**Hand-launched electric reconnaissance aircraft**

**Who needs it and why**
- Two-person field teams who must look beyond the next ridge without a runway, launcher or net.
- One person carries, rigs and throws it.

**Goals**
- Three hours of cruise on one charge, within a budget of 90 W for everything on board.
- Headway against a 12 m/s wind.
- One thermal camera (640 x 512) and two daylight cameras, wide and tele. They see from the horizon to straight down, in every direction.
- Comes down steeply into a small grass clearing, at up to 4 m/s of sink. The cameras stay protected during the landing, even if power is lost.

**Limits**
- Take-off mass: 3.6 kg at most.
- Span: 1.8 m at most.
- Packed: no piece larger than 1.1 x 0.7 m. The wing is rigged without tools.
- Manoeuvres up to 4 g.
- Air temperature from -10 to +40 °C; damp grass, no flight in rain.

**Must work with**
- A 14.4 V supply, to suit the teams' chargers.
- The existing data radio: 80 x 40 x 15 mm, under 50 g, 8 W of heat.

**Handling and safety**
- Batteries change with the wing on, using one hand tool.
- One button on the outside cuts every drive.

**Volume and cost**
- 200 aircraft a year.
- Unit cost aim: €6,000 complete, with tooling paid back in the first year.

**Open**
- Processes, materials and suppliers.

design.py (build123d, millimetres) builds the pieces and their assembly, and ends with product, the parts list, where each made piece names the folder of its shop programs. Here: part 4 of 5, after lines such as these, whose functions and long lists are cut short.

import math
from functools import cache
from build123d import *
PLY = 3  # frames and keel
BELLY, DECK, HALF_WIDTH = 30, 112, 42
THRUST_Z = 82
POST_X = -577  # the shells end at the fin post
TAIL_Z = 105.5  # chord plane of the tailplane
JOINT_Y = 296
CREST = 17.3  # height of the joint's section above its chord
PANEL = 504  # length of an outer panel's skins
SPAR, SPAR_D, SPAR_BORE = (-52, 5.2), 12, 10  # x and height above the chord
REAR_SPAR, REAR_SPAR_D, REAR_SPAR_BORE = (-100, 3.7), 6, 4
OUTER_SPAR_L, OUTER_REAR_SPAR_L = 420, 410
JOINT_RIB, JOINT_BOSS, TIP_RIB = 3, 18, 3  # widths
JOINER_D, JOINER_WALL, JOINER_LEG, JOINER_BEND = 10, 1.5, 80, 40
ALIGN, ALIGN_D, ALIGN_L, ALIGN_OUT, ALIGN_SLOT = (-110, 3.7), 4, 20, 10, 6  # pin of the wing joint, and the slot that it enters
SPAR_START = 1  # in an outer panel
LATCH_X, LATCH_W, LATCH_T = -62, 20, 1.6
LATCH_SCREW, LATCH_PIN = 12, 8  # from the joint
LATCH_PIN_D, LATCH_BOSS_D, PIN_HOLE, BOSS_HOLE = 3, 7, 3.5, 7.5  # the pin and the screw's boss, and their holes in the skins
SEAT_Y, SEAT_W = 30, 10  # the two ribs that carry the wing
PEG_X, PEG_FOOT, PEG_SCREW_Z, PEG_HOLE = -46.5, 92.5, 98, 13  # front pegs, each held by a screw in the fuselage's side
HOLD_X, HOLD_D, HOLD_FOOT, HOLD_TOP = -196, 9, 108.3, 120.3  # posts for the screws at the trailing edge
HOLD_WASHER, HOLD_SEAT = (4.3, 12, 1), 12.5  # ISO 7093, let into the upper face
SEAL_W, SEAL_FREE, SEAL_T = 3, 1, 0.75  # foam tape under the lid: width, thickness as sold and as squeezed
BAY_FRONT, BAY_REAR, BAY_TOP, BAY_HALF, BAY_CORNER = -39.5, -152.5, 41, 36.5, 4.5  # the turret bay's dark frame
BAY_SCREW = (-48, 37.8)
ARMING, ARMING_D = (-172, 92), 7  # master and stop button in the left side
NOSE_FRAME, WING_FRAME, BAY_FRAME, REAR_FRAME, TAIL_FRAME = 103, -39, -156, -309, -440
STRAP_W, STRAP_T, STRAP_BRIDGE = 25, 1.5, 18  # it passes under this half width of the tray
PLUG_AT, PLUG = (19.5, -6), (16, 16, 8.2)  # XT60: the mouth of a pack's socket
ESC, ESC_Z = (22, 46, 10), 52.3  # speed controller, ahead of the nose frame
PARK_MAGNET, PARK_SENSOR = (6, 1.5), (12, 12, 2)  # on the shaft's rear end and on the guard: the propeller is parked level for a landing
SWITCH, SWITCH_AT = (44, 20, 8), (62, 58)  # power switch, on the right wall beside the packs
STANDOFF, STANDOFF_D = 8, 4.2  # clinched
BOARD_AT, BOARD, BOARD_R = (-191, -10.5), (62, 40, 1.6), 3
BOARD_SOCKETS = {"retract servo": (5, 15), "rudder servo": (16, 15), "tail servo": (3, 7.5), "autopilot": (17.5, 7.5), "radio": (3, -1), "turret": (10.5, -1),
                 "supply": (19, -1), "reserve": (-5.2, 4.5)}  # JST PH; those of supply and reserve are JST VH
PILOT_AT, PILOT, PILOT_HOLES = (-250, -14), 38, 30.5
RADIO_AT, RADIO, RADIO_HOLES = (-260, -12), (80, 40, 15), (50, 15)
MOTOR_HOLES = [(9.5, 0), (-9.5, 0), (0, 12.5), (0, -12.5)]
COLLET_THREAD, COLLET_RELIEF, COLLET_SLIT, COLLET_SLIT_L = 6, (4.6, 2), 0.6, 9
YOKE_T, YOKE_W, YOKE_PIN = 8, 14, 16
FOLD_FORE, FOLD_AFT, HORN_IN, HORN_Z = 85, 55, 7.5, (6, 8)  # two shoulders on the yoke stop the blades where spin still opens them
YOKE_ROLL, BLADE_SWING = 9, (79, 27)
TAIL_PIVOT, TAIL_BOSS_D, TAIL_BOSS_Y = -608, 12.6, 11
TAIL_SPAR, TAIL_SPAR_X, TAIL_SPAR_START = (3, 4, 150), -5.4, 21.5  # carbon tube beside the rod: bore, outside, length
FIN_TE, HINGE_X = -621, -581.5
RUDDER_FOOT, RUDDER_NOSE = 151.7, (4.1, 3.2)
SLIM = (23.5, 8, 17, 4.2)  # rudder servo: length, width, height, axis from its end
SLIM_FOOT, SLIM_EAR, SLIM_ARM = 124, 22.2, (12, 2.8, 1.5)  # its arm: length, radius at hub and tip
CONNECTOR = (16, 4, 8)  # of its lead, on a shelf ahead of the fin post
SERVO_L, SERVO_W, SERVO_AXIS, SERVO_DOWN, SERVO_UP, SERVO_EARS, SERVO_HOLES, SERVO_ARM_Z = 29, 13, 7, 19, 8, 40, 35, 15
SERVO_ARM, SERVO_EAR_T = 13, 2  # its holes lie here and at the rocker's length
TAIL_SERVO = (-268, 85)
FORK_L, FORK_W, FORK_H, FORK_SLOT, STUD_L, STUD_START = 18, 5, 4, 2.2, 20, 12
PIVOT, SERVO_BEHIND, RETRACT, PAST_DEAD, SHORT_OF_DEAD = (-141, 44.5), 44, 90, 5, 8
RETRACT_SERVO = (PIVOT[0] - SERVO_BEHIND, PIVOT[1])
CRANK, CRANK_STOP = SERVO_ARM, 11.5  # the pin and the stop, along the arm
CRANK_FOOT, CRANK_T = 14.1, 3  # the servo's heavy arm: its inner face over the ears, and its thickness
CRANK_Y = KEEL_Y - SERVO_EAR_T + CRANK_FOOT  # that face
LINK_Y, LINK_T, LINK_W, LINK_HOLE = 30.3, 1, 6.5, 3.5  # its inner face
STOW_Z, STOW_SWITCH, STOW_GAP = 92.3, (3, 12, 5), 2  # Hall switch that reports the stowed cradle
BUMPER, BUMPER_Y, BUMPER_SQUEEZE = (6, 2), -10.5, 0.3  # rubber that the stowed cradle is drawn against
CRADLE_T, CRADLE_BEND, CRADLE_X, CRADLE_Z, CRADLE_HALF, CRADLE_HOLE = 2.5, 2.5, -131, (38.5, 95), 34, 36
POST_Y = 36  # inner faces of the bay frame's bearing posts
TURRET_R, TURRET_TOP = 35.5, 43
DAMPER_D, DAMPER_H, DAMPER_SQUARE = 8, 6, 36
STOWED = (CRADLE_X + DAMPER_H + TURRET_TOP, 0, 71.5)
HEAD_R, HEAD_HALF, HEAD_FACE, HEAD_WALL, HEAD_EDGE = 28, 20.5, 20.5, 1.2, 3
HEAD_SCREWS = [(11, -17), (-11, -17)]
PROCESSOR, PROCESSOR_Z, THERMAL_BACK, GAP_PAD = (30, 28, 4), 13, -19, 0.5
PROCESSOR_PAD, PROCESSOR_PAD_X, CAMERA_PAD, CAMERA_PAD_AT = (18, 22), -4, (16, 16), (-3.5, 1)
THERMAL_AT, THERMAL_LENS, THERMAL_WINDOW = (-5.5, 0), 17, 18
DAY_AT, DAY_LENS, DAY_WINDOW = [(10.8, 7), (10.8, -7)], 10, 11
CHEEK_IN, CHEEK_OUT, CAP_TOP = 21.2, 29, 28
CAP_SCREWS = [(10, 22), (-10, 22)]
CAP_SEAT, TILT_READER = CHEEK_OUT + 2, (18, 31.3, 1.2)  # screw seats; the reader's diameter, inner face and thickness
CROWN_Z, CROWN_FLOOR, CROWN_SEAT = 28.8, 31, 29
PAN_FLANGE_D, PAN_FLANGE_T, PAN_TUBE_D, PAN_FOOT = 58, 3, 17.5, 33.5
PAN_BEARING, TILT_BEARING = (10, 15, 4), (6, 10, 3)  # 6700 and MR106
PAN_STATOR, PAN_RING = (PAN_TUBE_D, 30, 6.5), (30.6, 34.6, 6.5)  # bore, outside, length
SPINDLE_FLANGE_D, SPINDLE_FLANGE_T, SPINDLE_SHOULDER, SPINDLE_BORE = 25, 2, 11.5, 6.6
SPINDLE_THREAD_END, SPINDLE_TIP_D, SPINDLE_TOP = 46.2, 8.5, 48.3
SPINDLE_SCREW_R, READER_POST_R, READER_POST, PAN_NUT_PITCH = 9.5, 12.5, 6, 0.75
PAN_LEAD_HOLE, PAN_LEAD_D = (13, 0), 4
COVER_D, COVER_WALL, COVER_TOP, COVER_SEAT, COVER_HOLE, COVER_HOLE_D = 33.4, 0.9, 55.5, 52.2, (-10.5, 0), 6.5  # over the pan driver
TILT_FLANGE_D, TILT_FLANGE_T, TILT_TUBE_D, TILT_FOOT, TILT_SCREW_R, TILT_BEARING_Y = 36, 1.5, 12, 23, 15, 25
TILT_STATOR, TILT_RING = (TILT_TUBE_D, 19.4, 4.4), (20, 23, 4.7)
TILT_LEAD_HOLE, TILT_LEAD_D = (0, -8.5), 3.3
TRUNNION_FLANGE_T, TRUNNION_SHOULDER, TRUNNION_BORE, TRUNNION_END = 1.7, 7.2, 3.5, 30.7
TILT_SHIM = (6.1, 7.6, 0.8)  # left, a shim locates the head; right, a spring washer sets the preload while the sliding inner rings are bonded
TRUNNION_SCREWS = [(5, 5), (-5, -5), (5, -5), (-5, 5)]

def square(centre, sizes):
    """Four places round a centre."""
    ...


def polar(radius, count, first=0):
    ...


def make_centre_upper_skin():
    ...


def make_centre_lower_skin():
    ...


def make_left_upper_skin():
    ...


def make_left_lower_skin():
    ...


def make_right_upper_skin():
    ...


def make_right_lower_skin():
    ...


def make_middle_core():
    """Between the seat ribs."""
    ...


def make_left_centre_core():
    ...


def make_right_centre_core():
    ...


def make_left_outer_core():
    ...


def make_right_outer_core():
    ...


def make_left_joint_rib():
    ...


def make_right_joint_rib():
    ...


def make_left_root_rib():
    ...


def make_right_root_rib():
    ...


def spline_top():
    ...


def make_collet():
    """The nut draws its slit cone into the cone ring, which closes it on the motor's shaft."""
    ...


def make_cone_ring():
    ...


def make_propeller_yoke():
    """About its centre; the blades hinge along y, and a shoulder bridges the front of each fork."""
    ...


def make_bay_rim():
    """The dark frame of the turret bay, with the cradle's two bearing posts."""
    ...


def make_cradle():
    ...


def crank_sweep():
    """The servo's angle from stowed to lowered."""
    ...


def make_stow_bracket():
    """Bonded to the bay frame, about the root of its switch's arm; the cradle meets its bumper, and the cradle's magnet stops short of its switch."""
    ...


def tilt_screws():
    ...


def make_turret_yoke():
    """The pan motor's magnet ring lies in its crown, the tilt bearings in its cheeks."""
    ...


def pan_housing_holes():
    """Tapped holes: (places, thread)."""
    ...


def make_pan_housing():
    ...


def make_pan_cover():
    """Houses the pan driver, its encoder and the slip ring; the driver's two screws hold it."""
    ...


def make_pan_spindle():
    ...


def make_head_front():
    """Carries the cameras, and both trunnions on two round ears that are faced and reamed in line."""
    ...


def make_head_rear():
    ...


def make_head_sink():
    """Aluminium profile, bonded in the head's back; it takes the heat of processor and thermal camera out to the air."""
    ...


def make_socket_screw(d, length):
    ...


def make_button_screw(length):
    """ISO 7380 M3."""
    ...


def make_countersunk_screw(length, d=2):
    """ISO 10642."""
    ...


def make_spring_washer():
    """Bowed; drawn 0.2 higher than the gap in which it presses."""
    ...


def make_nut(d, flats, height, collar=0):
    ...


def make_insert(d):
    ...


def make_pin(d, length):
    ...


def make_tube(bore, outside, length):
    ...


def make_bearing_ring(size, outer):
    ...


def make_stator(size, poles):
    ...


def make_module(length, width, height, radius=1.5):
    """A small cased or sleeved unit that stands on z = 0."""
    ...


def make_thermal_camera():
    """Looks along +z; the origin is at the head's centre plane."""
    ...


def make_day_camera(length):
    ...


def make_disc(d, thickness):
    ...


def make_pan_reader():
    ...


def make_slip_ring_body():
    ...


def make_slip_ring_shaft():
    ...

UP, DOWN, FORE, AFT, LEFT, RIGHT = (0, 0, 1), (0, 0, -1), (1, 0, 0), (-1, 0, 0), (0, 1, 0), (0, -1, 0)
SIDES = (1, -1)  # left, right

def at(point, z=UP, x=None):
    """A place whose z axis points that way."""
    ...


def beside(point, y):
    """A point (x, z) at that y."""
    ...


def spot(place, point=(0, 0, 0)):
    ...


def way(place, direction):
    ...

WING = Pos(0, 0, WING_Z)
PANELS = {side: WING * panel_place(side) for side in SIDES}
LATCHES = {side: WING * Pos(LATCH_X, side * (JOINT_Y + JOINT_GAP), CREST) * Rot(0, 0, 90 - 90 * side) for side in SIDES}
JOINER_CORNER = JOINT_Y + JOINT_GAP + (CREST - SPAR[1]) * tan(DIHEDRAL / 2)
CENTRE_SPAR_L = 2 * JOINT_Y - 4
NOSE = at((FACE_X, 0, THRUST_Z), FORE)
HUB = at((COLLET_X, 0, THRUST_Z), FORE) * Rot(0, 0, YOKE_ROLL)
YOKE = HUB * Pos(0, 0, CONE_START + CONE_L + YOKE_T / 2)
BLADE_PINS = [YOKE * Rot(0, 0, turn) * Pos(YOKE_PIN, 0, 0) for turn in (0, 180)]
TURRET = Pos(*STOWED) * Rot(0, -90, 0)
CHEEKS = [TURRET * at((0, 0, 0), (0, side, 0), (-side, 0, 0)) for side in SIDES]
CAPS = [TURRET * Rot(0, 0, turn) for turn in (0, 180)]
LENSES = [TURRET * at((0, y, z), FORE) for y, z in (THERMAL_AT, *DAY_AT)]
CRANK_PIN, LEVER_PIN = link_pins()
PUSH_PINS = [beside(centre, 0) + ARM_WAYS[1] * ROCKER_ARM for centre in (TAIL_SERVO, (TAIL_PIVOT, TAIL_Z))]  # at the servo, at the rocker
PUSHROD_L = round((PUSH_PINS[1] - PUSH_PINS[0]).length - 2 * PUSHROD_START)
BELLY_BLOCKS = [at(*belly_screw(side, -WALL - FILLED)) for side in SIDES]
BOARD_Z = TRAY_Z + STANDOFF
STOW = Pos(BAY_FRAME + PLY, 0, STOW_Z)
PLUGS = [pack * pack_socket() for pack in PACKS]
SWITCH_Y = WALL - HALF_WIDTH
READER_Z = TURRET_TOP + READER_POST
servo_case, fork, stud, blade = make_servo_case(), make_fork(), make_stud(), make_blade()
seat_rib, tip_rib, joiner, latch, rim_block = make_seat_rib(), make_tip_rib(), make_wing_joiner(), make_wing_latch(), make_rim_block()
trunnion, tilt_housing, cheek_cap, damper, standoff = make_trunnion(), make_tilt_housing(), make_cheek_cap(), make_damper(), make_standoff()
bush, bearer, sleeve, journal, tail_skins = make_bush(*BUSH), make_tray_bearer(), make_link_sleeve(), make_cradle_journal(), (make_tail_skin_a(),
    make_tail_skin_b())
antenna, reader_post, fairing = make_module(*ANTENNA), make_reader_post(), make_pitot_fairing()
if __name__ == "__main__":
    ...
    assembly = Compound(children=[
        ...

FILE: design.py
        at((NOSE_FRAME, 0, THRUST_Z), FORE) * make_module(*PARK_SENSOR),  # Park sensor-1
        *[NOSE * Pos(x, y) * make_button_screw(6) for x, y in MOTOR_HOLES],  # Motor screw
        HUB * make_collet(),  # Collet-1
        HUB * make_cone_ring(),  # Cone ring-1
        YOKE * make_propeller_yoke(),  # Propeller yoke-1
        YOKE * Pos(0, 0, YOKE_T / 2) * make_nut(COLLET_THREAD, 10, 5.2, 1.8),  # Propeller nut-1
        *[pin * Rot(0, -swing, 0) * blade for pin, swing in zip(BLADE_PINS, BLADE_SWING)],  # Blade
        *[pin * at((0, YOKE_W / 2, 0), LEFT) * make_socket_screw(3, 20) for pin in BLADE_PINS],  # Blade screw
        *[pin * at((0, -YOKE_W / 2, 0), RIGHT) * make_nut(3, 5.5, 2.4, 1.6) for pin in BLADE_PINS],  # Blade nut
        # centre panel
        WING * make_centre_upper_skin(),  # Centre upper skin-1
        WING * make_centre_lower_skin(),  # Centre lower skin-1
        WING * at(beside(SPAR, -CENTRE_SPAR_L / 2), LEFT) * make_tube(SPAR_BORE, SPAR_D, CENTRE_SPAR_L),  # Centre spar-1
        WING * at(beside(REAR_SPAR, -CENTRE_SPAR_L / 2), LEFT) * make_tube(REAR_SPAR_BORE, REAR_SPAR_D, CENTRE_SPAR_L),  # Centre rear spar-1
        *[WING * Pos(0, side * SEAT_Y) * seat_rib for side in SIDES],  # Seat rib
        *[at((PEG_X, side * (SEAT_Y + SEAT_W / 2), PEG_SCREW_Z), (0, side, 0)) * make_insert(4) for side in SIDES],  # Peg insert
        WING * make_middle_core(),  # Middle core-1
        WING * make_left_centre_core(),  # Left centre core-1
        WING * make_right_centre_core(),  # Right centre core-1
        WING * Pos(0, JOINT_Y) * make_left_joint_rib(),  # Left joint rib-1
        WING * Pos(0, -JOINT_Y) * make_right_joint_rib(),  # Right joint rib-1
        *[WING * at(beside(ALIGN, side * (JOINT_Y + ALIGN_OUT)), (0, -side, 0)) * make_pin(ALIGN_D, ALIGN_L) for side in SIDES],  # Alignment pin
        *[WING * Pos(LATCH_X, side * (JOINT_Y - LATCH_PIN), CREST - 8) * make_pin(LATCH_PIN_D, 10) for side in SIDES],  # Latch pin
        *[Pos(HOLD_X, side * SEAT_Y, HOLD_TOP) * make_tube(*HOLD_WASHER) for side in SIDES],  # Wing washer
        *[Pos(HOLD_X, side * SEAT_Y, HOLD_TOP + HOLD_WASHER[2]) * make_socket_screw(4, 18) for side in SIDES],  # Wing screw
        *[at((PEG_X, side * HALF_WIDTH, PEG_SCREW_Z), (0, side, 0)) * make_socket_screw(4, 12) for side in SIDES],  # Peg screw
        # outer panels
        PANELS[1] * make_left_upper_skin(),  # Left upper skin-1
        PANELS[1] * make_left_lower_skin(),  # Left lower skin-1
        PANELS[-1] * make_right_upper_skin(),  # Right upper skin-1
        PANELS[-1] * make_right_lower_skin(),  # Right lower skin-1
        PANELS[1] * make_left_root_rib(),  # Left root rib-1
        PANELS[-1] * make_right_root_rib(),  # Right root rib-1
        PANELS[1] * make_left_outer_core(),  # Left outer core-1
        PANELS[-1] * make_right_outer_core(),  # Right outer core-1
        *[PANELS[side] * at((0, side * (PANEL - TIP_RIB / 2) + TIP_RIB / 2, 0), RIGHT) * tip_rib for side in SIDES],  # Tip rib
        *[PANELS[side] * at(beside(SPAR, side * SPAR_START), (0, side, 0)) * make_tube(SPAR_BORE, SPAR_D, OUTER_SPAR_L) for side in SIDES],  # Outer spar
        *[PANELS[side] * at(beside(REAR_SPAR, side * SPAR_START), (0, side, 0)) * make_tube(REAR_SPAR_BORE, REAR_SPAR_D, OUTER_REAR_SPAR_L) for side in SIDES],  # Outer rear spar
        *[WING * Pos(beside(SPAR, side * JOINER_CORNER)) * Rot(0, 0, 90 - 90 * side) * joiner for side in SIDES],  # Wing joiner
        *[LATCHES[side] * latch for side in SIDES],  # Wing latch
        *[PANELS[side] * Pos(LATCH_X, side * LATCH_SCREW, CREST) * make_insert(3) for side in SIDES],  # Latch insert
        *[PANELS[side] * Pos(LATCH_X, side * LATCH_SCREW, CREST + LATCH_T) * make_button_screw(6) for side in SIDES],  # Latch screw
        # turret bay
        Location() * make_bay_rim(),  # Bay rim-1
        at(beside(BAY_SCREW, BAY_HALF), LEFT) * rim_block,  # Rim block-1
        at(beside(BAY_SCREW, -BAY_HALF), RIGHT) * rim_block,  # Rim block-2
        BELLY_BLOCKS[0] * rim_block,  # Rim block-3
        BELLY_BLOCKS[1] * rim_block,  # Rim block-4
        *[at(beside(BAY_SCREW, side * BAY_HALF), (0, side, 0)) * make_insert(3) for side in SIDES],  # Rim insert
        *[at(beside(BAY_SCREW, side * HALF_WIDTH), (0, side, 0)) * make_button_screw(10) for side in SIDES],  # Rim screw
        *[at(beside(PIVOT, side * POST_Y), (0, -side, 0)) * bush for side in SIDES],  # Cradle bush
        *[at(beside(PIVOT, side * CRADLE_HALF), (0, side, 0)) * journal for side in SIDES],  # Cradle journal
        *[at(beside(PIVOT, side * (CRADLE_HALF - CRADLE_T)), (0, -side, 0)) * make_button_screw(6) for side in SIDES],  # Journal screw
        Location() * make_cradle(),  # Cradle-1
        at((CRADLE_X - CRADLE_T, 0, STOW_Z), AFT) * make_disc(4, 2),  # Stow magnet-1
        STOW * make_stow_bracket(),  # Stow bracket-1
        at((CRADLE_X - CRADLE_T + BUMPER_SQUEEZE, BUMPER_Y, STOW_Z), AFT) * make_disc(*BUMPER),  # Stow bumper-1
        at((CRADLE_X - CRADLE_T - 2 - STOW_GAP, 0, STOW_Z), AFT) * make_module(*STOW_SWITCH[1:], STOW_SWITCH[0], 0.5),  # Stow switch-1
        *[TURRET * Pos(x, y, TURRET_TOP) * damper for x, y in pan_housing_holes()[0][0]],  # Damper
        *[TURRET * Pos(x, y, TURRET_TOP + DAMPER_H + CRADLE_T) * make_button_screw(6) for x, y in pan_housing_holes()[0][0]],  # Damper screw
        # pan
        TURRET * make_pan_housing(),  # Pan housing-1
        TURRET * Pos(*PAN_LEAD_HOLE, TURRET_TOP - PAN_FLANGE_T) * make_tube(PAN_LEAD_D - 1, PAN_LEAD_D - 0.05, 4),  # Pan sleeve-1
        TURRET * Pos(0, 0, PAN_FOOT) * make_stator(PAN_STATOR, 12),  # Pan stator-1
        TURRET * Pos(0, 0, CROWN_FLOOR + SPINDLE_FLANGE_T) * make_tube(*PAN_RING),  # Pan magnet ring-1
        *[TURRET * Pos(0, 0, z) * make_bearing_ring(PAN_BEARING, True) for z in (PAN_FOOT, TURRET_TOP - PAN_BEARING[2])],  # Pan bearing outer
        *[TURRET * Pos(0, 0, z) * make_bearing_ring(PAN_BEARING, False) for z in (PAN_FOOT, TURRET_TOP - PAN_BEARING[2])],  # Pan bearing inner
        TURRET * Pos(0, 0, PAN_FOOT + PAN_BEARING[2]) * make_tube(10.1, 12, TURRET_TOP - PAN_FOOT - 2 * PAN_BEARING[2]),  # Pan spacer-1
        TURRET * make_pan_spindle(),  # Pan spindle-1
        *[TURRET * at((x, y, CROWN_SEAT), DOWN) * make_countersunk_screw(4) for x, y in polar(SPINDLE_SCREW_R, 4, 45)],  # Spindle screw
        TURRET * Pos(0, 0, TURRET_TOP) * make_tube(10.1, 12, 0.5),  # Pan shim-1
        TURRET * Pos(0, 0, TURRET_TOP + 0.5) * make_nut(PAN_BEARING[0], 12, 2),  # Pan nut-1
        TURRET * Pos(0, 0, SPINDLE_THREAD_END) * make_tube(SPINDLE_TIP_D, 15, 2),  # Pan encoder ring-1
        *[TURRET * Pos(x, y, TURRET_TOP) * reader_post for x, y in polar(READER_POST_R, 2, 90)],  # Reader post
        TURRET * Pos(0, 0, READER_Z) * make_pan_reader(),  # Pan driver-1
        TURRET * make_pan_cover(),  # Pan cover-1
        TURRET * Pos(*COVER_HOLE, COVER_TOP - 1.5) * make_tube(COVER_HOLE_D - 1, COVER_HOLE_D - 0.05, 2),  # Cover sleeve-1
        *[TURRET * Pos(x, y, COVER_SEAT) * make_socket_screw(2, 6) for x, y in polar(READER_POST_R, 2, 90)],  # Reader screw
        TURRET * Pos(0, 0, SPINDLE_TOP) * make_slip_ring_body(),  # Slip ring body-1
        TURRET * Pos(0, 0, SPINDLE_TOP) * make_slip_ring_shaft(),  # Slip ring shaft-1
        TURRET * make_turret_yoke(),  # Turret yoke-1
        # tilt
        *[cheek * tilt_housing for cheek in CHEEKS],  # Tilt housing
        *[cheek * Pos(x, y, CHEEK_OUT - TILT_FLANGE_T) * make_insert(2) for cheek in CHEEKS for x, y in tilt_screws()],  # Cheek insert
        *[cheek * Pos(x, y, CHEEK_OUT) * make_countersunk_screw(5) for cheek in CHEEKS for x, y in tilt_screws()],  # Housing screw
        *[cheek * Pos(0, 0, TILT_BEARING_Y) * make_bearing_ring(TILT_BEARING, True) for cheek in CHEEKS],  # Tilt bearing outer
        *[cheek * Pos(0, 0, TILT_BEARING_Y) * make_bearing_ring(TILT_BEARING, False) for cheek in CHEEKS],  # Tilt bearing inner
        *[cheek * trunnion for cheek in CHEEKS],  # Trunnion
        CHEEKS[0] * Pos(0, 0, TILT_BEARING_Y - TILT_SHIM[2]) * make_tube(*TILT_SHIM),  # Tilt shim-1
        CHEEKS[1] * Pos(0, 0, TILT_BEARING_Y - TILT_SHIM[2]) * make_spring_washer(),  # Tilt spring washer-1
        *[TURRET * at((x, side * HEAD_HALF, z), (0, side, 0)) * make_insert(2) for side in SIDES for x, z in TRUNNION_SCREWS],  # Trunnion insert
        *[TURRET * at((x, side * (HEAD_HALF + TRUNNION_FLANGE_T), z), (0, side, 0)) * make_countersunk_screw(5) for side in SIDES for x, z in TRUNNION_SCREWS],  # Trunnion screw
        CHEEKS[0] * Pos(0, 0, TILT_FOOT) * make_stator(TILT_STATOR, 9),  # Tilt stator-1
        CHEEKS[0] * Pos(*TILT_LEAD_HOLE, CHEEK_OUT - TILT_FLANGE_T) * make_tube(TILT_LEAD_D - 1, TILT_LEAD_D - 0.05, 2.5),  # Tilt sleeve-1
        CHEEKS[0] * Pos(0, 0, HEAD_HALF + TRUNNION_FLANGE_T - 0.4) * make_tube(*TILT_RING),  # Tilt magnet ring-1
        CHEEKS[0] * Pos(0, 0, CHEEK_OUT + 0.2) * make_tube(TILT_BEARING[0] + 0.05, 10, 1.5),  # Tilt encoder ring-1
        CHEEKS[0] * Pos(0, 0, TILT_READER[1]) * make_disc(TILT_READER[0], TILT_READER[2]),  # Tilt driver-1
        *[cap * cheek_cap for cap in CAPS],  # Cheek cap
        *[cap * at((x, CHEEK_OUT, z), LEFT) * make_insert(2) for cap in CAPS for x, z in CAP_SCREWS],  # Cap insert
        *[cap * at((x, CAP_SEAT, z), LEFT) * make_socket_screw(2, 5) for cap in CAPS for x, z in CAP_SCREWS],  # Cap screw
        # head
        TURRET * make_head_front(),  # Head front-1
        TURRET * make_head_rear(),  # Head rear-1
        *[TURRET * at((0, y, z), AFT) * make_insert(2) for y, z in HEAD_SCREWS],  # Head insert
        *[TURRET * at((-4, y, z), AFT) * make_socket_screw(2, 8) for y, z in HEAD_SCREWS],  # Head screw
        LENSES[0] * make_thermal_camera(),  # Thermal camera-1
        LENSES[1] * make_day_camera(32),  # Tele camera-1
        LENSES[2] * make_day_camera(16),  # Wide camera-1
        LENSES[0] * Pos(0, 0, HEAD_FACE - 1) * make_disc(THERMAL_WINDOW, 1),  # Thermal window-1
        *[lens * Pos(0, 0, HEAD_FACE - 1) * make_disc(DAY_WINDOW, 1) for lens in LENSES[1:]],  # Day window
        TURRET * Pos(HEAD_FACE - 5 - PROCESSOR[0] / 2, 0, PROCESSOR_Z) * make_module(*PROCESSOR, 0.5),  # Video processor-1
        TURRET * at((0, 0, 0), RIGHT) * make_head_sink(),  # Head sink-1
        TURRET * Pos(PROCESSOR_PAD_X, 0, PROCESSOR_Z + PROCESSOR[2]) * make_module(*PROCESSOR_PAD, GAP_PAD, 0.5),  # Processor pad-1
        TURRET * at((THERMAL_BACK, *CAMERA_PAD_AT), AFT) * make_module(*CAMERA_PAD, GAP_PAD, 0.5),  # Camera pad-1
    ])

    WHITE, GREY, DARK, BLACK, WOOD = "#e4e7ea paint", "#8c91a3 plastic", "#3a3c40 plastic", "black plastic", "plywood"

    def made(material, finish, *names, **more):
        return {name: {"folder": name.lower().replace(" ", "_"), "material": material, "finish": finish, **more} for name in names}

    def standard(size, *names, **more):
        return {name: {"bought": size, **more} for name in names}

    def unit(name, bought, material, finish, grams, threads=(), **more):
        return {name: {"bought": bought, "material": material, "finish": finish, "grams": grams, **({"threads": list(threads)} if threads else {}), **more}}

    def thread(d, start, end, male=False, pitch=None):
        return {"male": male, "d": d, "pitch": pitch or {2: 0.4, 3: 0.5, 6: 1}[d], "from": list(start), "to": list(end)}

    def copies(name, count, first=1):
        return [f"{name}-{n}" for n in range(first, first + count)]

    def joined(how, one, *others):
        return [[one, other, how] for other in others]

    def paired(how, these, those):
        return [[a, b, how] for a, b in zip(these, those)]

    def put(names, direction=None, travel=30, **more):
        return {"put": [names] if isinstance(names, str) else list(names), **({"from": list(direction), "travel": travel} if direction else {}), **more}

    def both_sides(name, travel, each=1, inward=False):
        """The left copies from the left, then the right ones from the right."""
        return [put(copies(name, each, 1 + k * each), (0, -side if inward else side, 0), travel) for k, side in enumerate(SIDES)]

    def cable(d, finish, *legs):
        """Each leg is a body and its points; the cable runs on through them."""
        points = [(body, Vector(point)) for body, *run in legs for point in run]
        ways = [points[min(k + 1, len(points) - 1)][1] - points[max(k - 1, 0)][1] for k in range(len(points))]
        return {"d": d, "finish": finish, "through": [[body, [round(v, 1) for v in p], [round(v, 2) for v in w.normalized()]] for (body, p), w in zip(points, ways)]}

    def in_turret(body, *points):
        return (body, *(spot(TURRET, p) for p in points))

    def fixed(d, finish, *points):
        return cable(d, finish, ("airframe", *points))

    def from_board(name, rise=8):
        """A lead's first two points: its socket on the power board."""
        pad = Vector(*BOARD_AT, BOARD_Z + BOARD[2]) + Vector(BOARD_SOCKETS[name])
        return pad, pad + Vector(0, 0, rise)

    def from_socket(name, count, d, spread, *points):
        """A lead from one of the board's sockets, core by core; on their way the cores lie that far apart."""
        shares = [k - (count - 1) / 2 for k in range(count)]
        return [fixed(d, finish, *(p + Vector(2 * share, 0, 0) for p in from_board(name)), *(Vector(p) + Vector(spread) * share for p in points))
                for share, finish in zip(shares, (SIGNAL, RED_LEAD, BLACK_LEAD)[-count:])]

    def at_pilot(x, y, rise=4):
        """A lead's last two points, in one of the autopilot's sockets."""
        socket = Vector(PILOT_AT[0] + x, PILOT_AT[1] + y, BOARD_Z + 7)
        return socket + Vector(0, 0, rise), socket

    def at_switch(x, z):
        """A point in the power switch's middle plane, from its centre."""
        return SWITCH_AT[0] + x, SWITCH_Y + SWITCH[2] / 2, SWITCH_AT[1] + z

    def from_plug(n, pole):
        """A pack lead's first point, at its plug's plus (1) or minus (-1)."""
        return spot(PLUGS[n], (PLUG[0] - 7, 3.6 * pole, PLUG[2] / 2))

    def to_cover(x, y):
        """A lead's last points, through the sleeve in the pan cover."""
        return [(COVER_HOLE[0] + x, y, z) for z in (COVER_TOP + 2, READER_Z + 4.2)]

    def through_crown(x, side):
        """From the slip ring, along the groove in the yoke's crown and down into a cheek."""
        return [(x, side * y, z) for y, z in ((1, SPINDLE_TOP - 12), (1.2, 33), (4, 30.4), (12, 30.4), (22.5, 30.4), (25, 28), (26, 24), (29, 21.5), (30.4, 18))]

    MOTOR_NAME = "brushless outrunner motor 3542, 650 KV, 14.4 V 500 W, 40 A peak, shaft 5"
    SERVO_NAME = "digital servo 20 g, metal gears, 180 degrees, 6 V 1.2 A, 0.5 N m, with arm"
    SLIM_NAME = "digital servo 8 mm, metal gears, 6 V 0.6 A, 0.25 N m, with arm"
    PAN_NAME, TILT_NAME = "frameless gimbal motor 35 x 6.5, 14 V, 0.03 N m", "frameless gimbal motor 23 x 4.7, 14 V, 0.012 N m"
    RED_LEAD, BLACK_LEAD, SIGNAL, FLAT = "red rubber", "black rubber", "grey plastic", "#b5762a plastic"
    WALL_RUN, ESC_X = 38.8, NOSE_FRAME + PLY + ESC[2] / 2  # leads lie along the walls, clear of the turret
    SLIP_NAME = "capsule slip ring 6.5 mm, 8 ways, 1 A"
    SHELLS, FRAMES = ["Left shell-1", "Right shell-1"], [f"{name} frame-1" for name in ("Nose", "Wing", "Bay", "Rear", "Tail")]
    HANDS, STRIPS = ("Left", "Right"), [f"{name} strip-1" for name in ("Deck", "Boom", "Belly", "Fin")]
    CENTRE_CORES = ["Middle core-1", *(f"{hand} centre core-1" for hand in HANDS)]
    CENTRE_INSIDE = [*copies("Seat rib", 2), *CENTRE_CORES, "Left joint rib-1", "Right joint rib-1"]
    TURRET_UP, TURRET_DOWN, TURRET_FORE, TURRET_AFT = (way(TURRET, w) for w in (UP, DOWN, FORE, AFT))
    PUSH_WAY = (PUSH_PINS[1] - PUSH_PINS[0]).normalized()
    TAIL_HALVES = [("Left tailplane core-1", "Tail skin A-1", "Tail skin B-2"),
                   ("Right tailplane core-1", "Tail skin B-1", "Tail skin A-2")]  # core, upper and lower skin
    HATCH_BLOCKS = [f"{hand} hatch block-1" for hand in HANDS]

    def panel_joins(n, hand):
        ribs = [f"{hand} root rib-1", f"{hand} outer core-1"]
        return [*joined("glue", f"Outer spar-{n}", *ribs, f"Wing joiner-{n}"), *joined("glue", f"Outer rear spar-{n}", *ribs),
                *joined("glue", f"{hand} upper skin-1", *ribs, f"Tip rib-{n}", f"{hand} lower skin-1"),
                *joined("glue", f"{hand} lower skin-1", *ribs, f"Tip rib-{n}"),
                [f"Latch insert-{n}", f"{hand} root rib-1", "press"], [f"Wing latch-{n}", f"Latch pin-{n}", "snap"],
                [f"Latch pin-{n}", f"{hand} joint rib-1", "glue"],
                [f"Alignment pin-{n}", f"{hand} joint rib-1", "glue"], [f"Peg insert-{n}", f"Seat rib-{n}", "press"],
                [f"Saddle insert-{n}", "Rear saddle-1", "press"]]

    def panel_steps(n, hand, side):
        out, up = way(PANELS[side], (0, side, 0)), way(PANELS[side], UP)
        return [{"group": f"{hand} panel", "steps": [
            put(f"{hand} root rib-1"), put(f"Latch insert-{n}", up, 10), put([f"Outer spar-{n}", f"Outer rear spar-{n}"], out),
            put(f"{hand} outer core-1", up),
            put(f"{hand} lower skin-1", [-v for v in up]), put(f"Tip rib-{n}", up), put(f"{hand} upper skin-1", up),
            put(f"Wing joiner-{n}", [-v for v in out], JOINER_LEG + 10), put(f"Wing latch-{n}", up), put(f"Latch screw-{n}", up, 10)]},
            put(f"@{hand} panel", (0, side, 0), JOINER_LEG + 10)]

    def cheek_steps(n, side):
        out = (0, side, 0)
        return [put(f"Trunnion-{n}", out), put(copies("Trunnion screw", 4, 4 * n - 3), out, 20),
                *([put("Tilt magnet ring-1", out, 20), put("Tilt shim-1", out, 15)] if side > 0 else [put("Tilt spring washer-1", out, 15)]),
                {"group": f"tilt housing {n}", "steps": [put(f"Tilt housing-{n}"), put([f"Tilt bearing outer-{n}", f"Tilt bearing inner-{n}"], (0, -side, 0), 10),
                                                         *([put("Tilt stator-1", RIGHT, 10), put("Tilt sleeve-1", LEFT, 10)] if side > 0 else [])]},
                put(f"@tilt housing {n}", out, 20), put(copies("Housing screw", 3, 3 * n - 2), out, 10)]

    product = {
        "name": "Hand-launched reconnaissance aircraft",
        "yearly": 200,
        "pieces": {
            **made("PC", WHITE, "Left shell", "Right shell", *(f"{part} {face} skin" for part in ("Centre", *HANDS) for face in ("upper", "lower")), "Tail skin A",
                   "Tail skin B"),
            **made("plywood", WOOD, "Nose frame", "Wing frame", "Bay frame", "Rear frame", "Tail frame", "Keel", "Battery tray"),
            **made("PA12", WHITE, "Tail block", "Rudder", "Left tailplane core", "Right tailplane core", "Tip rib", "Left root rib", "Right root rib",
                   "Pitot fairing"),
            **made("PA12", "white plastic", "Front saddle", "Rear saddle", "Seat rib", "Left joint rib", "Right joint rib", "Tray bearer", "Left hatch block",
                   "Right hatch block", "Deck strip", "Boom strip", "Belly strip", "Fin strip", "Left sill", "Right sill", "Nose ring", "Servo block"),
            **made("PA12", GREY, "Spine cover", "Battery hatch", "Service lid"),
            **made("PA12", "#9a9ea8 plastic", "Wing latch", flexible=True),
            **made("PA12", DARK, "Chin skid", "Turret yoke", "Cheek cap", "Pan cover", "Head front", "Head rear"),
            **made("PA12", BLACK, "Bay rim", "Rim block", "Stow bracket", "Crank bracket", "Rudder coupling"),
            **made("PA12", "#62636f plastic", "Belly plate"),
            **made("foam", "#62636f plastic", "Front pad", "Rear pad", "Battery cushion"),
            **made("foam", "white plastic", "Middle core", *(f"{hand} {panel} core" for hand in HANDS for panel in ("centre", "outer"))),
            **made("aluminium 5052-H32", "aluminium", "Equipment tray", "Cradle", "Motor guard"),
            **made("aluminium 6063-T6", "black anodised", "Head sink"),
            **made("aluminium 6061-T6", WHITE, "Firewall"),
            **made("aluminium 6061-T6", "aluminium", "Wing joiner", "Pan housing", "Pan spindle", "Tilt housing", "Trunnion"),
            **made("aluminium 7075-T6", "aluminium", "Collet", "Cone ring", "Propeller yoke", "Tail rod", "Tail rocker", "Cradle journal"),
            **made("stainless steel 304", "stainless steel", "Retract link"),
            **made("brass C360", "brass", "Link sleeve"),
            **made("FR4", "green", "Power board"),
            **standard("INSERT M2x3", "Spine insert", "Lid insert", "Servo insert", "Stop insert", "Cheek insert", "Cap insert", "Trunnion insert", "Head insert"),
            **standard("INSERT M3x4", "Guard insert", "Latch insert", "Rim insert", "Hatch insert", "Belly insert"),
            **standard("INSERT M4x6", "Saddle insert", "Peg insert"),
            **standard("ISO10642 M2x4", "Spindle screw"), **standard("ISO10642 M2x5", "Housing screw", "Trunnion screw"),
            **standard("ISO10642 M2x6", "Rocker screw", finish="stainless steel"), **standard("ISO10642 M2x8", "Tailplane screw", finish="stainless steel"),
            **standard("ISO10642 M2x8", "Spine screw", "Lid screw", finish="#8c91a3 paint"),
            **standard("ISO4762 M2x4", "Ring screw", "Stop screw"), **standard("ISO4762 M2x5", "Cap screw", "Crank screw"),
            **standard("ISO4762 M2x6", "Radio screw", "Coupling screw", "Reader screw"),
            **standard("ISO4762 M2x8", "Servo bolt", "Head screw", "Link screw"), **standard("ISO10642 M3x8", "Belly screw"),
            **standard("ISO7089 M3", "Tray washer"),
            **standard("ISO4762 M3x20", "Blade screw", finish="stainless steel"), **standard("ISO4762 M4x12", "Peg screw", finish="blackened steel"),
            **standard("ISO4762 M4x18", "Wing screw", finish="blackened steel"),
            **unit("Wing washer", "large washer ISO 7093 M4, 4.3 x 12 x 1, stainless", "stainless steel", "stainless steel", 0.8),
            **standard("ISO7380 M3x6", "Damper screw"),
            **standard("ISO7380 M3x6", "Board screw", "Motor screw", "Latch screw", "Journal screw", finish="stainless steel"),

            **standard("ISO7380 M3x8", "Tray bolt", "Autopilot screw"), **standard("ISO7380 M3x10", "Rim screw", "Guard screw"),
            **standard("ISO7380 M3x8", "Hatch screw", finish="#8c91a3 paint"),
            **standard("TAPPING 2.2x6.5", "Rudder servo screw"), **standard(f"ROD M2x{STUD_L}", "Link stud"),
            **standard(f"STANDOFF M3x{STANDOFF}", "Standoff"),
            **standard("ISO4032 M2", "Link nut", "Fork nut"), **standard("ISO4032 M3", "Tray nut"), **standard("ISO10511 M3", "Blade nut"),
            **standard("ISO7040 M6", "Propeller nut"), **standard("MAGNET 4x2", "Stow magnet"),
            **standard("ISO2338 2x5", "Fork pin"),
            **unit("Hinge pin", "slotted spring pin ISO 8752 2 x 16, stainless", "stainless steel", "stainless steel", 0.25),
            **unit("Tongue pin", "slotted spring pin ISO 8752 1.5 x 6, stainless", "stainless steel", "stainless steel", 0.05),
            **standard("ISO2338 3x10", "Latch pin", finish="blackened steel"), **standard(f"ISO2338 {ALIGN_D}x{ALIGN_L}", "Alignment pin"),
            **unit("Centre spar", f"carbon tube 12 x 10 x {CENTRE_SPAR_L}", "carbon fibre", BLACK, 30),
            **unit("Centre rear spar", f"carbon tube 6 x 4 x {CENTRE_SPAR_L}", "carbon fibre", BLACK, 14),
            **unit("Outer spar", f"carbon tube 12 x 10 x {OUTER_SPAR_L}", "carbon fibre", BLACK, 21),
            **unit("Outer rear spar", f"carbon tube 6 x 4 x {OUTER_REAR_SPAR_L}", "carbon fibre", BLACK, 10),
            **unit("Tail spar", f"carbon tube 4 x 3 x {TAIL_SPAR[2]}", "carbon fibre", BLACK, 1.3),
            **unit("Pushrod", f"carbon tube 4 x 2 x {PUSHROD_L}", "carbon fibre", BLACK, 4.3),
            **unit("Fork", "fork head M2, 18 long, for a 2 mm pin", "steel", "zinc steel", 1.1, [thread(2, (FORK_L, 0, 0), (10, 0, 0))]),
            **unit("Tail bush", "flanged plain bush 5 x 7 x 5, flange 11, plastic", "filled pa6 with solid lubricant", DARK, 0.22),
            **unit("Cradle bush", "flanged plain bush 5 x 7 x 5, flange 11, plastic", "filled pa6 with solid lubricant", DARK, 0.22),
            **unit("Damper", "rubber buffer mount 8 x 6 M3, stud and tapped hole", "rubber on steel", "black rubber", 1.2,
                   [thread(3, (0, 0, 0), (0, 0, -3.5), True), thread(3, (0, 0, DAMPER_H), (0, 0, 2))]),
            **unit("Battery", "lithium-ion battery pack 4S2P 21700, 14.4 V 10 Ah, with protection board, 25 A fuse, thermistor, XT60 socket and pull loop",
                   "lithium cells in a sleeve", "#2b5fa8 plastic", 595),
            **unit("Battery plug", "XT60 plug, 60 A", "nylon and brass", "yellow plastic", 4),
            **unit("Battery strap", f"hook-and-loop battery strap {STRAP_W} x 400", "fabric webbing", "black fabric", 8, flexible=True),
            **unit("Power switch", "solid-state power switch module 14.4 V 60 A for two packs, with 45 A trip, current sensor and 5 A fused outlet",
                   "circuit board in a sleeve", BLACK, 14),
            **unit("Reserve battery", "lithium-polymer battery pack 2S1P, cells in line, 7.4 V 300 mAh, 20C, with protection board, switch input and keyed socket",
                   "lithium cells in a sleeve", "#2b5fa8 plastic", 20),
            **unit("Service seal", f"closed-cell foam sealing tape {SEAL_W} x {SEAL_FREE}, self-adhesive", "foam", "black rubber", 0.1),
            **unit("Stow bumper", "self-adhesive rubber bumper 6 x 2", "rubber", "black rubber", 0.1),
            **unit("Motor stator", MOTOR_NAME, "aluminium, copper and silicon steel", "black anodised", 85,
                   [thread(3, (x, y, 0), (x, y, -5)) for x, y in MOTOR_HOLES]),
            **unit("Motor bell", MOTOR_NAME, "aluminium and steel", "grey anodised", 55),
            **unit("Speed controller", "brushless speed controller 50 A, 14.4 V, with heat sink, capacitors, brake and propeller parking",
                   "circuit board and aluminium in a sleeve", BLACK, 32),
            **unit("Park magnet", "disc magnet 6 x 1.5, magnetised across", "neodymium", "nickel", 0.3),
            **unit("Park sensor", "magnetic angle sensor module, 5 V", "circuit board", "#1f6b3a plastic", 0.6),
            **unit("Blade", "folding propeller blade 12.5 x 7, root 8, pin 3", "carbon-filled nylon", BLACK, 7),
            **unit("Servo case", SERVO_NAME, "pa6, glass-filled", BLACK, 18.5),
            **unit("Servo arm", SERVO_NAME, "aluminium", "red anodised", 1.5, [thread(2, (SERVO_ARM, 0, SERVO_ARM_Z + 1), (SERVO_ARM, 0, SERVO_ARM_Z - 1))]),
            **unit("Crank arm", SERVO_NAME, "aluminium", "red anodised", 2, [thread(2, (CRANK, 0, CRANK_FOOT + CRANK_T), (CRANK, 0, CRANK_FOOT))]),
            **unit("Rudder servo case", SLIM_NAME, "aluminium", "aluminium", 8.5),
            **unit("Rudder servo output", SLIM_NAME, "steel", "steel", 0.5, [thread(2, (0, 0, spline_top() - SLIM_FOOT), (0, 0, SLIM[2] - 3))]),
            **unit("Rudder connector", "in-line plug and socket, 3 ways, 2 A, keyed and latching", "nylon and brass", BLACK, 0.6),
            **unit("Autopilot", "autopilot module 30.5 x 30.5, 5 V 1.5 W, with inertial sensors, barometer and grommets", "circuit board", BLACK, 14),
            **unit("Satellite receiver", "GNSS receiver module, 5 V 0.3 W", "circuit board and ceramic", "#c9b99a plastic", 15),
            **unit("Compass", "three-axis magnetometer module, 5 V", "circuit board", "#1f6b3a plastic", 1),
            **unit("Radio", "IP data link radio module 40 x 80 x 15, 14.4 V 8 W", "aluminium", "grey anodised", 48,
                   [thread(2, (x, y, 0), (x, y, -6)) for x, y in square((0, 0), RADIO_HOLES)]),
            **unit("Antenna", "strip dipole antenna 2.4 GHz with coaxial lead", "circuit board", BLACK, 1.5),
            **unit("Airspeed sensor", "differential pressure sensor module, 5 V", "circuit board and plastic", BLACK, 3.5),
            **unit("Pitot tube", "pitot tube 3 x 40", "aluminium", "aluminium", 0.7),
            **unit("Arming button", "sealed latching panel push button M7, 30 V", "aluminium", "black anodised", 2.5, [thread(ARMING_D, (0, 0, 0), (0, 0, -7), True, 0.75)]),
            **unit("Button nut", "thin panel nut M7x0.75, hexagon 10, 2 thick, brass", "brass", "nickel", 0.8,
                   [thread(ARMING_D, (0, 0, 0), (0, 0, 2), False, 0.75)]),
            **unit("Stow switch", "Hall sensor switch, 5 V", "plastic", BLACK, 0.5),
            **unit("Pan stator", PAN_NAME, "copper on silicon steel", "copper", 14), **unit("Pan magnet ring", PAN_NAME, "steel and neodymium", "steel", 9),
            **unit("Tilt stator", TILT_NAME, "copper on silicon steel", "copper", 5), **unit("Tilt magnet ring", TILT_NAME, "steel and neodymium", "steel", 3.5),
            **unit("Pan bearing outer", "ball bearing 6700, 10 x 15 x 4", "steel", "steel", 1.1),
            **unit("Pan bearing inner", "ball bearing 6700, 10 x 15 x 4", "steel", "steel", 0.8),
            **unit("Tilt bearing outer", "ball bearing MR106, 6 x 10 x 3", "steel", "steel", 0.45),
            **unit("Tilt bearing inner", "ball bearing MR106, 6 x 10 x 3", "steel", "steel", 0.3),
            **unit("Pan sleeve", "silicone cable sleeve 4 x 3", "silicone", "black rubber", 0.03),
            **unit("Tilt sleeve", "silicone cable sleeve 3.3 x 2.3", "silicone", "black rubber", 0.02),
            **unit("Cover sleeve", "rubber cable sleeve 6.5 x 5.5", "rubber", "black rubber", 0.03),
            **unit("Tilt shim", "shim washer 6 x 7.6 x 0.8", "steel", "steel", 0.1),
            **unit("Tilt spring washer", "curved spring washer 6 x 7.5 x 0.1, for bearing preload", "spring steel", "steel", 0.01, flexible=True),
            **unit("Pan shim", "shim washer 10 x 12 x 0.5", "steel", "steel", 0.13),
            **unit("Pan spacer", "shim washer 10 x 12 x 1.5", "steel", "steel", 0.4),
            **unit("Pan nut", "thin panel nut M10x0.75, hexagon 12, 2 thick, brass", "brass", "nickel", 0.8,
                   [thread(PAN_BEARING[0], (0, 0, 0), (0, 0, 2), False, PAN_NUT_PITCH)]),
            **unit("Pan encoder ring", "ring magnet 15 x 8.5 x 2, magnetised across", "neodymium", "nickel", 1.8),
            **unit("Tilt encoder ring", "ring magnet 10 x 6 x 1.5, magnetised across", "neodymium", "nickel", 0.6),
            **unit("Pan driver", "gimbal driver module 31 mm with absolute magnetic encoder, 14.4 V 1 A", "circuit board", "#1f6b3a plastic", 3),
            **unit("Tilt driver", "gimbal driver module 18 mm with absolute magnetic encoder, 14.4 V 1 A", "circuit board", "#1f6b3a plastic", 1),
            **unit("Reader post", "hexagon standoff M2 x 6, male-female, brass", "brass", "brass", 0.5,
                   [thread(2, (0, 0, 0), (0, 0, -2.4), True), thread(2, (0, 0, READER_POST), (0, 0, 2))]),
            **unit("Slip ring body", SLIP_NAME, "plastic and gold contacts", BLACK, 1.2),
            **unit("Slip ring shaft", SLIP_NAME, "plastic and gold contacts", BLACK, 0.5),
            **unit("Thermal camera", "thermal camera module 640 x 512 with 14 mm lens, 1 W", "aluminium", "black anodised", 21),
            **unit("Tele camera", "camera module 16 MP with telephoto lens, 0.5 W", "aluminium and glass", "black anodised", 8),
            **unit("Wide camera", "camera module 16 MP with 60 degree lens, 0.5 W", "aluminium and glass", "black anodised", 4),
            **unit("Thermal window", "germanium window 18 x 1", "germanium", "#4b3f5c plastic", 1.4),
            **unit("Day window", "glass window 11 x 1", "glass", "clear", 0.25),
            **unit("Video processor", "video encoder module with inertial sensor and recorder, 14.4 V 2 W", "circuit board", "#1f6b3a plastic", 6),
            **unit("Processor pad", "thermal gap pad 18 x 22 x 0.5, 3 W/mK", "silicone", "#8fa3b8 plastic", 0.5),
            **unit("Camera pad", "thermal gap pad 16 x 16 x 0.5, 3 W/mK", "silicone", "#8fa3b8 plastic", 0.3),
        },
        "bodies": {
            "airframe": SHELLS,
            "propeller": ["Motor bell-1", "Park magnet-1", "Collet-1", "Cone ring-1", "Propeller yoke-1", "Propeller nut-1",
                          *copies("Blade screw", 2), *copies("Blade nut", 2)],
            "first blade": ["Blade-1"],
            "second blade": ["Blade-2"],
            "tailplane": ["Tail rod-1", "Tail rocker-1", *TAIL_HALVES[0], *TAIL_HALVES[1], *copies("Tail spar", 2), "Rocker screw-1", *copies("Tailplane screw", 2)],
            "tail servo arm": ["Servo arm-1"],
            "pushrod": ["Pushrod-1", *copies("Fork nut", 2), *copies("Fork", 2), *copies("Fork pin", 2), *copies("Link stud", 2)],
            "rudder": ["Rudder-1", "Hinge pin-1", "Tongue pin-1", "Rudder coupling-1", "Coupling screw-1", "Rudder servo output-1"],
            "retract servo arm": ["Crank arm-1", "Link sleeve-1", "Crank screw-1"],
            "retract link": ["Retract link-1"],
            "cradle": ["Cradle-1", *copies("Cradle journal", 2), *copies("Journal screw", 2), "Link sleeve-2", "Link screw-1", "Link nut-1",
                       "Stow magnet-1", *copies("Damper", 4), *copies("Damper screw", 4), "Pan housing-1", "Pan sleeve-1",
                       "Pan stator-1", *copies("Pan bearing outer", 2),
                       *copies("Reader post", 2), *copies("Reader screw", 2), "Pan driver-1", "Pan cover-1", "Cover sleeve-1", "Slip ring shaft-1"],
            "turret": ["Turret yoke-1", "Pan spindle-1", *copies("Spindle screw", 4), *copies("Pan bearing inner", 2), "Pan magnet ring-1", "Pan shim-1",
                       "Pan spacer-1", "Pan nut-1", "Pan encoder ring-1", "Slip ring body-1",
                       *copies("Tilt housing", 2), *copies("Cheek insert", 6), *copies("Housing screw", 6), *copies("Tilt bearing outer", 2), "Tilt stator-1",
                       "Tilt sleeve-1", "Tilt driver-1",
                       *copies("Cheek cap", 2), *copies("Cap insert", 4), *copies("Cap screw", 4)],
            "head": ["Head front-1", "Head rear-1", *copies("Head insert", 2), *copies("Head screw", 2), *copies("Trunnion", 2), *copies("Trunnion insert", 8),
                     *copies("Trunnion screw", 8), "Tilt shim-1", "Tilt spring washer-1", "Head sink-1", "Processor pad-1", "Camera pad-1",
                     *copies("Tilt bearing inner", 2), "Tilt magnet ring-1", "Tilt encoder ring-1", "Thermal camera-1", "Tele camera-1", "Wide camera-1",
                     "Thermal window-1", *copies("Day window", 2), "Video processor-1"],
        },
        "joins": [
            ["Left shell-1", "Right shell-1", "glue"],
            *(join for shell in SHELLS for join in joined("glue", shell, *FRAMES, "Front saddle-1", "Rear saddle-1", "Tail block-1", "Firewall-1", "Bay rim-1",
                "Nose ring-1", "Chin skid-1", "Pitot fairing-1", *STRIPS, *copies("Tray bearer", 2))),
            *paired("glue", [f"{hand} sill-1" for hand in HANDS], SHELLS), ["Power switch-1", "Right shell-1", "glue"],
            ["Reserve battery-1", "Left shell-1", "glue"],
            *joined("glue", "Nose ring-1", "Firewall-1", "Nose frame-1"), *joined("press", "Nose ring-1", *copies("Guard insert", 4)),
            ["Park sensor-1", "Motor guard-1", "glue"], ["Park magnet-1", "Motor bell-1", "glue"], ["Service seal-1", "Service lid-1", "glue"],
            ["Compass-1", "Tail frame-1", "glue"], ["Rudder connector-1", "Tail block-1", "glue"],
            *joined("glue", "Keel-1", "Crank bracket-1", *copies("Servo block", 2)), *paired("press", copies("Servo insert", 2, 3), copies("Servo block", 2)),
            *joined("press", "Crank bracket-1", "Stop insert-1", *copies("Servo insert", 2)),
            ["Front pad-1", "Chin skid-1", "glue"], ["Pitot tube-1", "Pitot fairing-1", "glue"], ["Rear pad-1", "Belly plate-1", "glue"],
            *paired("glue", HATCH_BLOCKS, SHELLS), *paired("press", copies("Hatch insert", 2), HATCH_BLOCKS),
            *joined("glue", "Battery tray-1", *copies("Tray bearer", 2)),
            *joined("glue", "Bay frame-1", "Keel-1", "Bay rim-1", "Stow bracket-1", "Crank bracket-1", *copies("Rim block", 2, 3)),
            *joined("glue", "Rear frame-1", "Keel-1", "Rear saddle-1", *copies("Antenna", 2)),
            *joined("glue", "Wing frame-1", "Battery tray-1", "Battery cushion-1", "Front saddle-1", *copies("Rim block", 2)),
            *joined("glue", "Nose frame-1", "Battery tray-1", "Speed controller-1", *HATCH_BLOCKS),
            *joined("tie", "Battery strap-1", *copies("Battery", 2)), *paired("press", copies("Battery plug", 2), copies("Battery", 2)),
            ["Satellite receiver-1", "Spine cover-1", "glue"], ["Airspeed sensor-1", "Equipment tray-1", "glue"],
            *joined("glue", "Stow bracket-1", "Stow switch-1", "Stow bumper-1"),
            *joined("press", "Equipment tray-1", *copies("Standoff", 8)), *joined("press", "Rear saddle-1", *copies("Spine insert", 4), *copies("Lid insert", 2)),
            *paired("press", copies("Rim insert", 2) + copies("Belly insert", 2), copies("Rim block", 4)),
            *paired("press", copies("Fork pin", 2), copies("Fork", 2)), *joined("glue", "Pushrod-1", *copies("Link stud", 2)),
            *joined("press", "Tail block-1", *copies("Tail bush", 2)),
            *(join for n, (core, upper, lower) in enumerate(TAIL_HALVES, 1)
              for join in (*joined("glue", core, upper, lower, f"Tail spar-{n}"), [upper, lower, "glue"])),
            *joined("press", "Rudder-1", "Hinge pin-1", "Tongue pin-1"), ["Tongue pin-1", "Rudder coupling-1", "press"],
            ["Rudder coupling-1", "Rudder servo output-1", "glue"],
            ["Collet-1", "Motor bell-1", "clamp"],
            *(join for piece in ("Centre spar-1", "Centre rear spar-1", "Centre upper skin-1", "Centre lower skin-1")
              for join in joined("glue", piece, *CENTRE_INSIDE)),
            ["Centre upper skin-1", "Centre lower skin-1", "glue"], *panel_joins(1, "Left"), *panel_joins(2, "Right"),
            *joined("press", "Bay rim-1", *copies("Cradle bush", 2)), ["Stow magnet-1", "Cradle-1", "glue"],
            *joined("press", "Pan housing-1", *copies("Pan bearing outer", 2)), *joined("glue", "Pan housing-1", "Pan stator-1", "Pan sleeve-1"),
            ["Slip ring shaft-1", "Pan driver-1", "glue"], ["Cover sleeve-1", "Pan cover-1", "glue"],
            *joined("press", "Pan spindle-1", *copies("Pan bearing inner", 2)),
            *joined("glue", "Pan spindle-1", "Pan nut-1", "Pan encoder ring-1", "Slip ring body-1"),
            ["Pan magnet ring-1", "Turret yoke-1", "glue"],
            *joined("press", "Turret yoke-1", *copies("Cheek insert", 6), *copies("Cap insert", 4)),
            *joined("glue", "Tilt housing-1", "Tilt stator-1", "Tilt sleeve-1"), ["Tilt driver-1", "Cheek cap-1", "glue"],
            *paired("press", copies("Tilt bearing outer", 2), copies("Tilt housing", 2)), *paired("glue", copies("Tilt bearing inner", 2), copies("Trunnion", 2)),
            *joined("glue", "Trunnion-1", "Tilt magnet ring-1", "Tilt encoder ring-1"), *joined("press", "Head front-1", *copies("Trunnion insert", 8), *copies("Head insert", 2)),
            ["Head sink-1", "Head rear-1", "glue"], ["Processor pad-1", "Video processor-1", "glue"], ["Camera pad-1", "Thermal camera-1", "glue"],
            *joined("glue", "Head front-1", "Thermal camera-1", "Tele camera-1", "Wide camera-1", "Thermal window-1", *copies("Day window", 2), "Video processor-1"),
        ],
        "joints": [
            {"name": "propeller", "type": "hinge", "on": "airframe", "moves": "propeller", "at": spot(HUB), "axis": FORE},
            *({"name": f"{name} fold", "type": "hinge", "on": "propeller", "moves": name, "at": spot(pin), "axis": way(pin, LEFT),
               "range": [swing - FOLD_FORE, swing + FOLD_AFT], "holds_by": "load"}
              for name, pin, swing in zip(("first blade", "second blade"), BLADE_PINS, BLADE_SWING)),
            {"name": "tailplane", "type": "hinge", "on": "airframe", "moves": "tailplane", "at": [TAIL_PIVOT, 0, TAIL_Z], "axis": LEFT, "range": [-15, 45]},
            {"name": "tail servo", "type": "hinge", "on": "airframe", "moves": "tail servo arm", "at": beside(TAIL_SERVO, 0), "axis": LEFT},
            {"name": "pushrod", "type": "hinge", "on": "tail servo arm", "moves": "pushrod", "at": PUSH_PINS[0], "axis": LEFT},
            {"name": "rudder", "type": "hinge", "on": "airframe", "moves": "rudder", "at": [HINGE_X, 0, RUDDER_FOOT], "axis": UP, "range": [-25, 25]},
            # The crank's range swings the cradle through its 90 degrees
            {"name": "retract", "type": "hinge", "on": "airframe", "moves": "cradle", "at": beside(PIVOT, 0), "axis": LEFT},
            {"name": "retract servo", "type": "hinge", "on": "airframe", "moves": "retract servo arm", "at": beside(RETRACT_SERVO, CRANK_Y), "axis": LEFT,
             "range": [0, crank_sweep()], "lifted": True},
            {"name": "retract link", "type": "hinge", "on": "retract servo arm", "moves": "retract link", "at": beside(CRANK_PIN, LINK_Y), "axis": LEFT},
            {"name": "pan", "type": "hinge", "on": "cradle", "moves": "turret", "at": STOWED, "axis": TURRET_UP},
            {"name": "tilt", "type": "hinge", "on": "turret", "moves": "head", "at": STOWED, "axis": LEFT, "range": [-10, 90]},
        ],
        "stops": [{"joint": "retract servo", "at": 0, "between": ["Crank arm-1", "Stop screw-1"]},
                  *({"joint": f"{name} blade fold", "at": swing - FOLD_FORE, "between": [copy, "Propeller yoke-1"]}
                    for name, copy, swing in zip(("first", "second"), copies("Blade", 2), BLADE_SWING))],
        "bends": [["Stow bumper-1", "Cradle-1"]],
        "loops": [{"between": ["retract link", "cradle"], "at": beside(LEVER_PIN, LINK_Y), "axis": LEFT},
                  {"between": ["pushrod", "tailplane"], "at": PUSH_PINS[1], "axis": LEFT}],
        "drives": [
            {"joint": "propeller", "by": ["Motor stator-1", "Motor bell-1"], "rated": 0.35, "peak": 0.5, "speed": 54000},
            {"joint": "tailplane", "by": ["Servo case-2", "Servo arm-1"], "rated": 0.2, "peak": 0.5, "speed": 400},
            {"joint": "rudder", "by": ["Rudder servo case-1", "Rudder servo output-1"], "rated": 0.1, "peak": 0.25, "speed": 400},
            {"joint": "retract servo", "by": ["Servo case-1", "Crank arm-1"], "rated": 0.2, "peak": 0.5, "speed": 120},
            {"joint": "pan", "by": ["Pan stator-1", "Pan magnet ring-1"], "rated": 0.03, "peak": 0.05, "speed": 200},
            {"joint": "tilt", "by": ["Tilt stator-1", "Tilt magnet ring-1"], "rated": 0.012, "peak": 0.02, "speed": 200},
        ],
        "tools": [{"on": "Head front-1", "at": spot(TURRET, (HEAD_FACE, 0, 0)), "payload_kg": 0}],  # it carries its own cameras and nothing else
        "balances": True,
        # Rails: 14.4 V from two packs in parallel (25 A fuse and 2.5 mm2 leads each) to the power switch, which trips at 45 A; from it, 4 mm2 to the speed controller
        #   (37 A at launch on full packs) and, through a 5 A fuse and 0.75 mm2, to the power board (3 A); from the board, 6 V 3 A for the servos,
        #   5 V 3 A for autopilot, receiver and sensors, and 14.4 V through a 2 A fuse each for radio and turret.
        # Reserve: when the main supply fails, the reserve battery feeds the board's 6 V and 5 V supplies, and only these, through a diode; the board charges it above 0 degrees C.
        # Stop: the latching arming button works the power switch by a lead of its own, and so cuts every drive whatever the autopilot does.
        #   The same contact works the reserve battery's switch input by a second lead; a diode in each lead keeps the two apart.
        # Motor: speed controller (50 A), three phase leads; throttle by a lead from the autopilot; with the park sensor it brakes the propeller and holds it level.
        # Tailplane, rudder and retract servos (1.2, 0.6 and 1.2 A stalled; driver and potentiometer inside): a three-core lead each from the board, which passes on the autopilot's pulses.
        # Pan motor and encoder: pan driver (1 A), fed by the turret's supply lead. Tilt motor and encoder: tilt driver (1 A), by slip ring and the left flat cable.
        # Cameras and the head's inertial sensor: video processor, by slip ring and the right flat cable; its data lead goes to the radio, and the radio's to the autopilot.
        # Satellite receiver, compass, airspeed sensor (hose from the pitot tube), stow switch and the power switch's current sensor: a lead each to the autopilot.
        "cables": [
            fixed(3.2, RED_LEAD, from_plug(0, 1), (62, -20, 112.4), (68.5, -25.5, 111.3), (70.8, -28.6, 105), (70.8, -31, 94), (70, -36, 80), at_switch(8, 10)),
            fixed(3.2, BLACK_LEAD, from_plug(0, -1), (54.5, -21, 112.6), (63, -25.8, 112.8), (67.2, -28.4, 106.5), (66.8, -31, 94), (66, -36, 80), at_switch(4, 10)),
            fixed(3.2, BLACK_LEAD, from_plug(1, -1), (20.5, 19.5, 112.2), (27, 20, 112.6), (35, 12, 115), (46, 3, 118.8), (60, -3, 119.5), (76, -11, 117),
                  (90, -17, 112), (94.5, -21.5, 101), (92, -28, 89), (83, -35.5, 79), at_switch(18, 10)),
            fixed(3.2, RED_LEAD, from_plug(1, 1), (13.5, 21, 111.2), (21, 24.5, 111.5), (31, 22.5, 112.4), (39, 14.5, 115), (49, 6, 118.8), (62, 0.5, 119.5), (79, -8, 117),
                  (94, -14.5, 112), (98.5, -19.5, 100), (96.5, -28, 86), (89, -35, 73), (88, -36.5, 66.5), at_switch(22, 6)),
            *(fixed(3.8, finish, at_switch(22, z - SWITCH_AT[1] + 1), (95, -35, z + 0.5), (104.5, -31, z), (109.5, -27, z), (ESC_X, -ESC[1] / 2, z))
              for z, finish in ((50, BLACK_LEAD), (55, RED_LEAD))),
            *(fixed(1.8, finish, at_switch(-22, 2.5 * k - 3), (15, -WALL_RUN, 61 + 2.5 * k), (-30, -WALL_RUN, 74 + 2.5 * k), (-125, -WALL_RUN, 77 + 2.5 * k),
                    (-143, -37, 82 + 2.5 * k), (-154.5, -30, 84 + 2.5 * k), (-163 - 3 * k, -18, 85 + 1.5 * k),
                    *(p + Vector(2 - 4 * k, 0, 0) for p in from_board("supply", 11)[::-1])) for k, finish in enumerate((BLACK_LEAD, RED_LEAD))),
            fixed(1.5, SIGNAL, at_switch(-22, 3), (15, -WALL_RUN, 67), (-30, -WALL_RUN, 80), (-125, -WALL_RUN, 83), (-143, -37, 88), (-154.5, -32, 90),
                  (-180, -29, 90), (-222, -24, 87), *at_pilot(16, -8)),
            fixed(1.5, SIGNAL, at_switch(-22, 6), (15, -WALL_RUN, 70), (-30, -WALL_RUN, 83), (-125, -WALL_RUN, 86), (-144, -37, 92), (-154.5, -27, 96),
                  (-165, -12, 96), (-172, 6, 91), (-173, 16.5, 88.5), (-172.5, 23, 90.5), (ARMING[0], HALF_WIDTH - 14, ARMING[1])),
            *from_socket("reserve", 2, 1.3, (1.2, 0, 1.4), (-203, 0, 78), (-210, 10.5, 81.7), (-210, 17, 82), (-198, 27, 80), (-170, 33, 80.5), (-154.5, 33.8, 84.5),
                         (-144, 38.2, 79.5), (-125, WALL_RUN, 75.5), (-37.5, WALL_RUN, 74.5), (-24, 37.5, 61), (-17, 36.7, 50)),
            fixed(1.2, SIGNAL, (-17, 36.7, 53), (-25, 37.6, 66), (-37.5, WALL_RUN, 77.5), (-125, WALL_RUN, 78), (-144, 39.5, 81.6), (-154.5, 34.5, 87.5),
                  (-163, 27, 91), (-168.5, 24, 93), (ARMING[0] + 1.5, HALF_WIDTH - 14, ARMING[1] + 1)),
            *(fixed(2.8, BLACK_LEAD, *((x, y, z) for x, z in ((ESC_X + ESC[2] / 2, 57), (123, 59), (131, 60.7), (141, 60.7), (144.8, 62), (146.2, 64.7))))
              for y in (-3, 0, 3)),
            fixed(1.2, SIGNAL, (NOSE_FRAME + 1, -PARK_SENSOR[0] / 2, THRUST_Z - 3), (104.3, -10, 74), (105.8, -12, 67.5), (107.7, -12, ESC_Z + ESC[0] / 2)),
            fixed(1.5, SIGNAL, (ESC_X, ESC[1] / 2, 47), (107.5, 25, 47.5), (100, 31, 49), (60, 37, 60), (-30, WALL_RUN, 80), (-130, WALL_RUN, 82), (-144, 37.5, 83),
                  (-154.5, 30, 84), (-172, 18, 82), (-200, -4, 90), (-226, -6, 88), *at_pilot(16, 8)),
            fixed(2.4, SIGNAL, *from_board("autopilot", 10), (-183, -3, 85), (-205, -10, 85), (-226, -13, 83), *at_pilot(16, 0, 2)),
            *from_socket("retract servo", 3, 0.9, (0, 1, 0), (-179, 3.5, 80), (-166, 3, 78), (-158.3, 1, 71), (-160, 0, 63.5), (-172, -1, 61.5), (-181, 0, 56),
                         (-183, 0, RETRACT_SERVO[1] + SERVO_W / 2)),
            *from_socket("tail servo", 3, 0.9, UP, (-194, 5, 83), (-212, 21, 86), (-232, 29, 85), (TAIL_SERVO[0] + SERVO_L - SERVO_AXIS, 30, TAIL_SERVO[1])),
            *from_socket("rudder servo", 3, 0.9, (0.45, 0, 0.85), (-182, 11, 80), (-208, 10.5, 78.5), (-235, 9, 75.5), (-285, 8, 75), (-307.5, 5.5, 76), (-438.5, 9, 86),
                         (-520, 7, 99), (-545, 4.2, 107), (-549, 2.8, 118), (-553, 0.5, 126.5), (POST_X + 2 + CONNECTOR[0], 0, SLIM_FOOT + 4)),
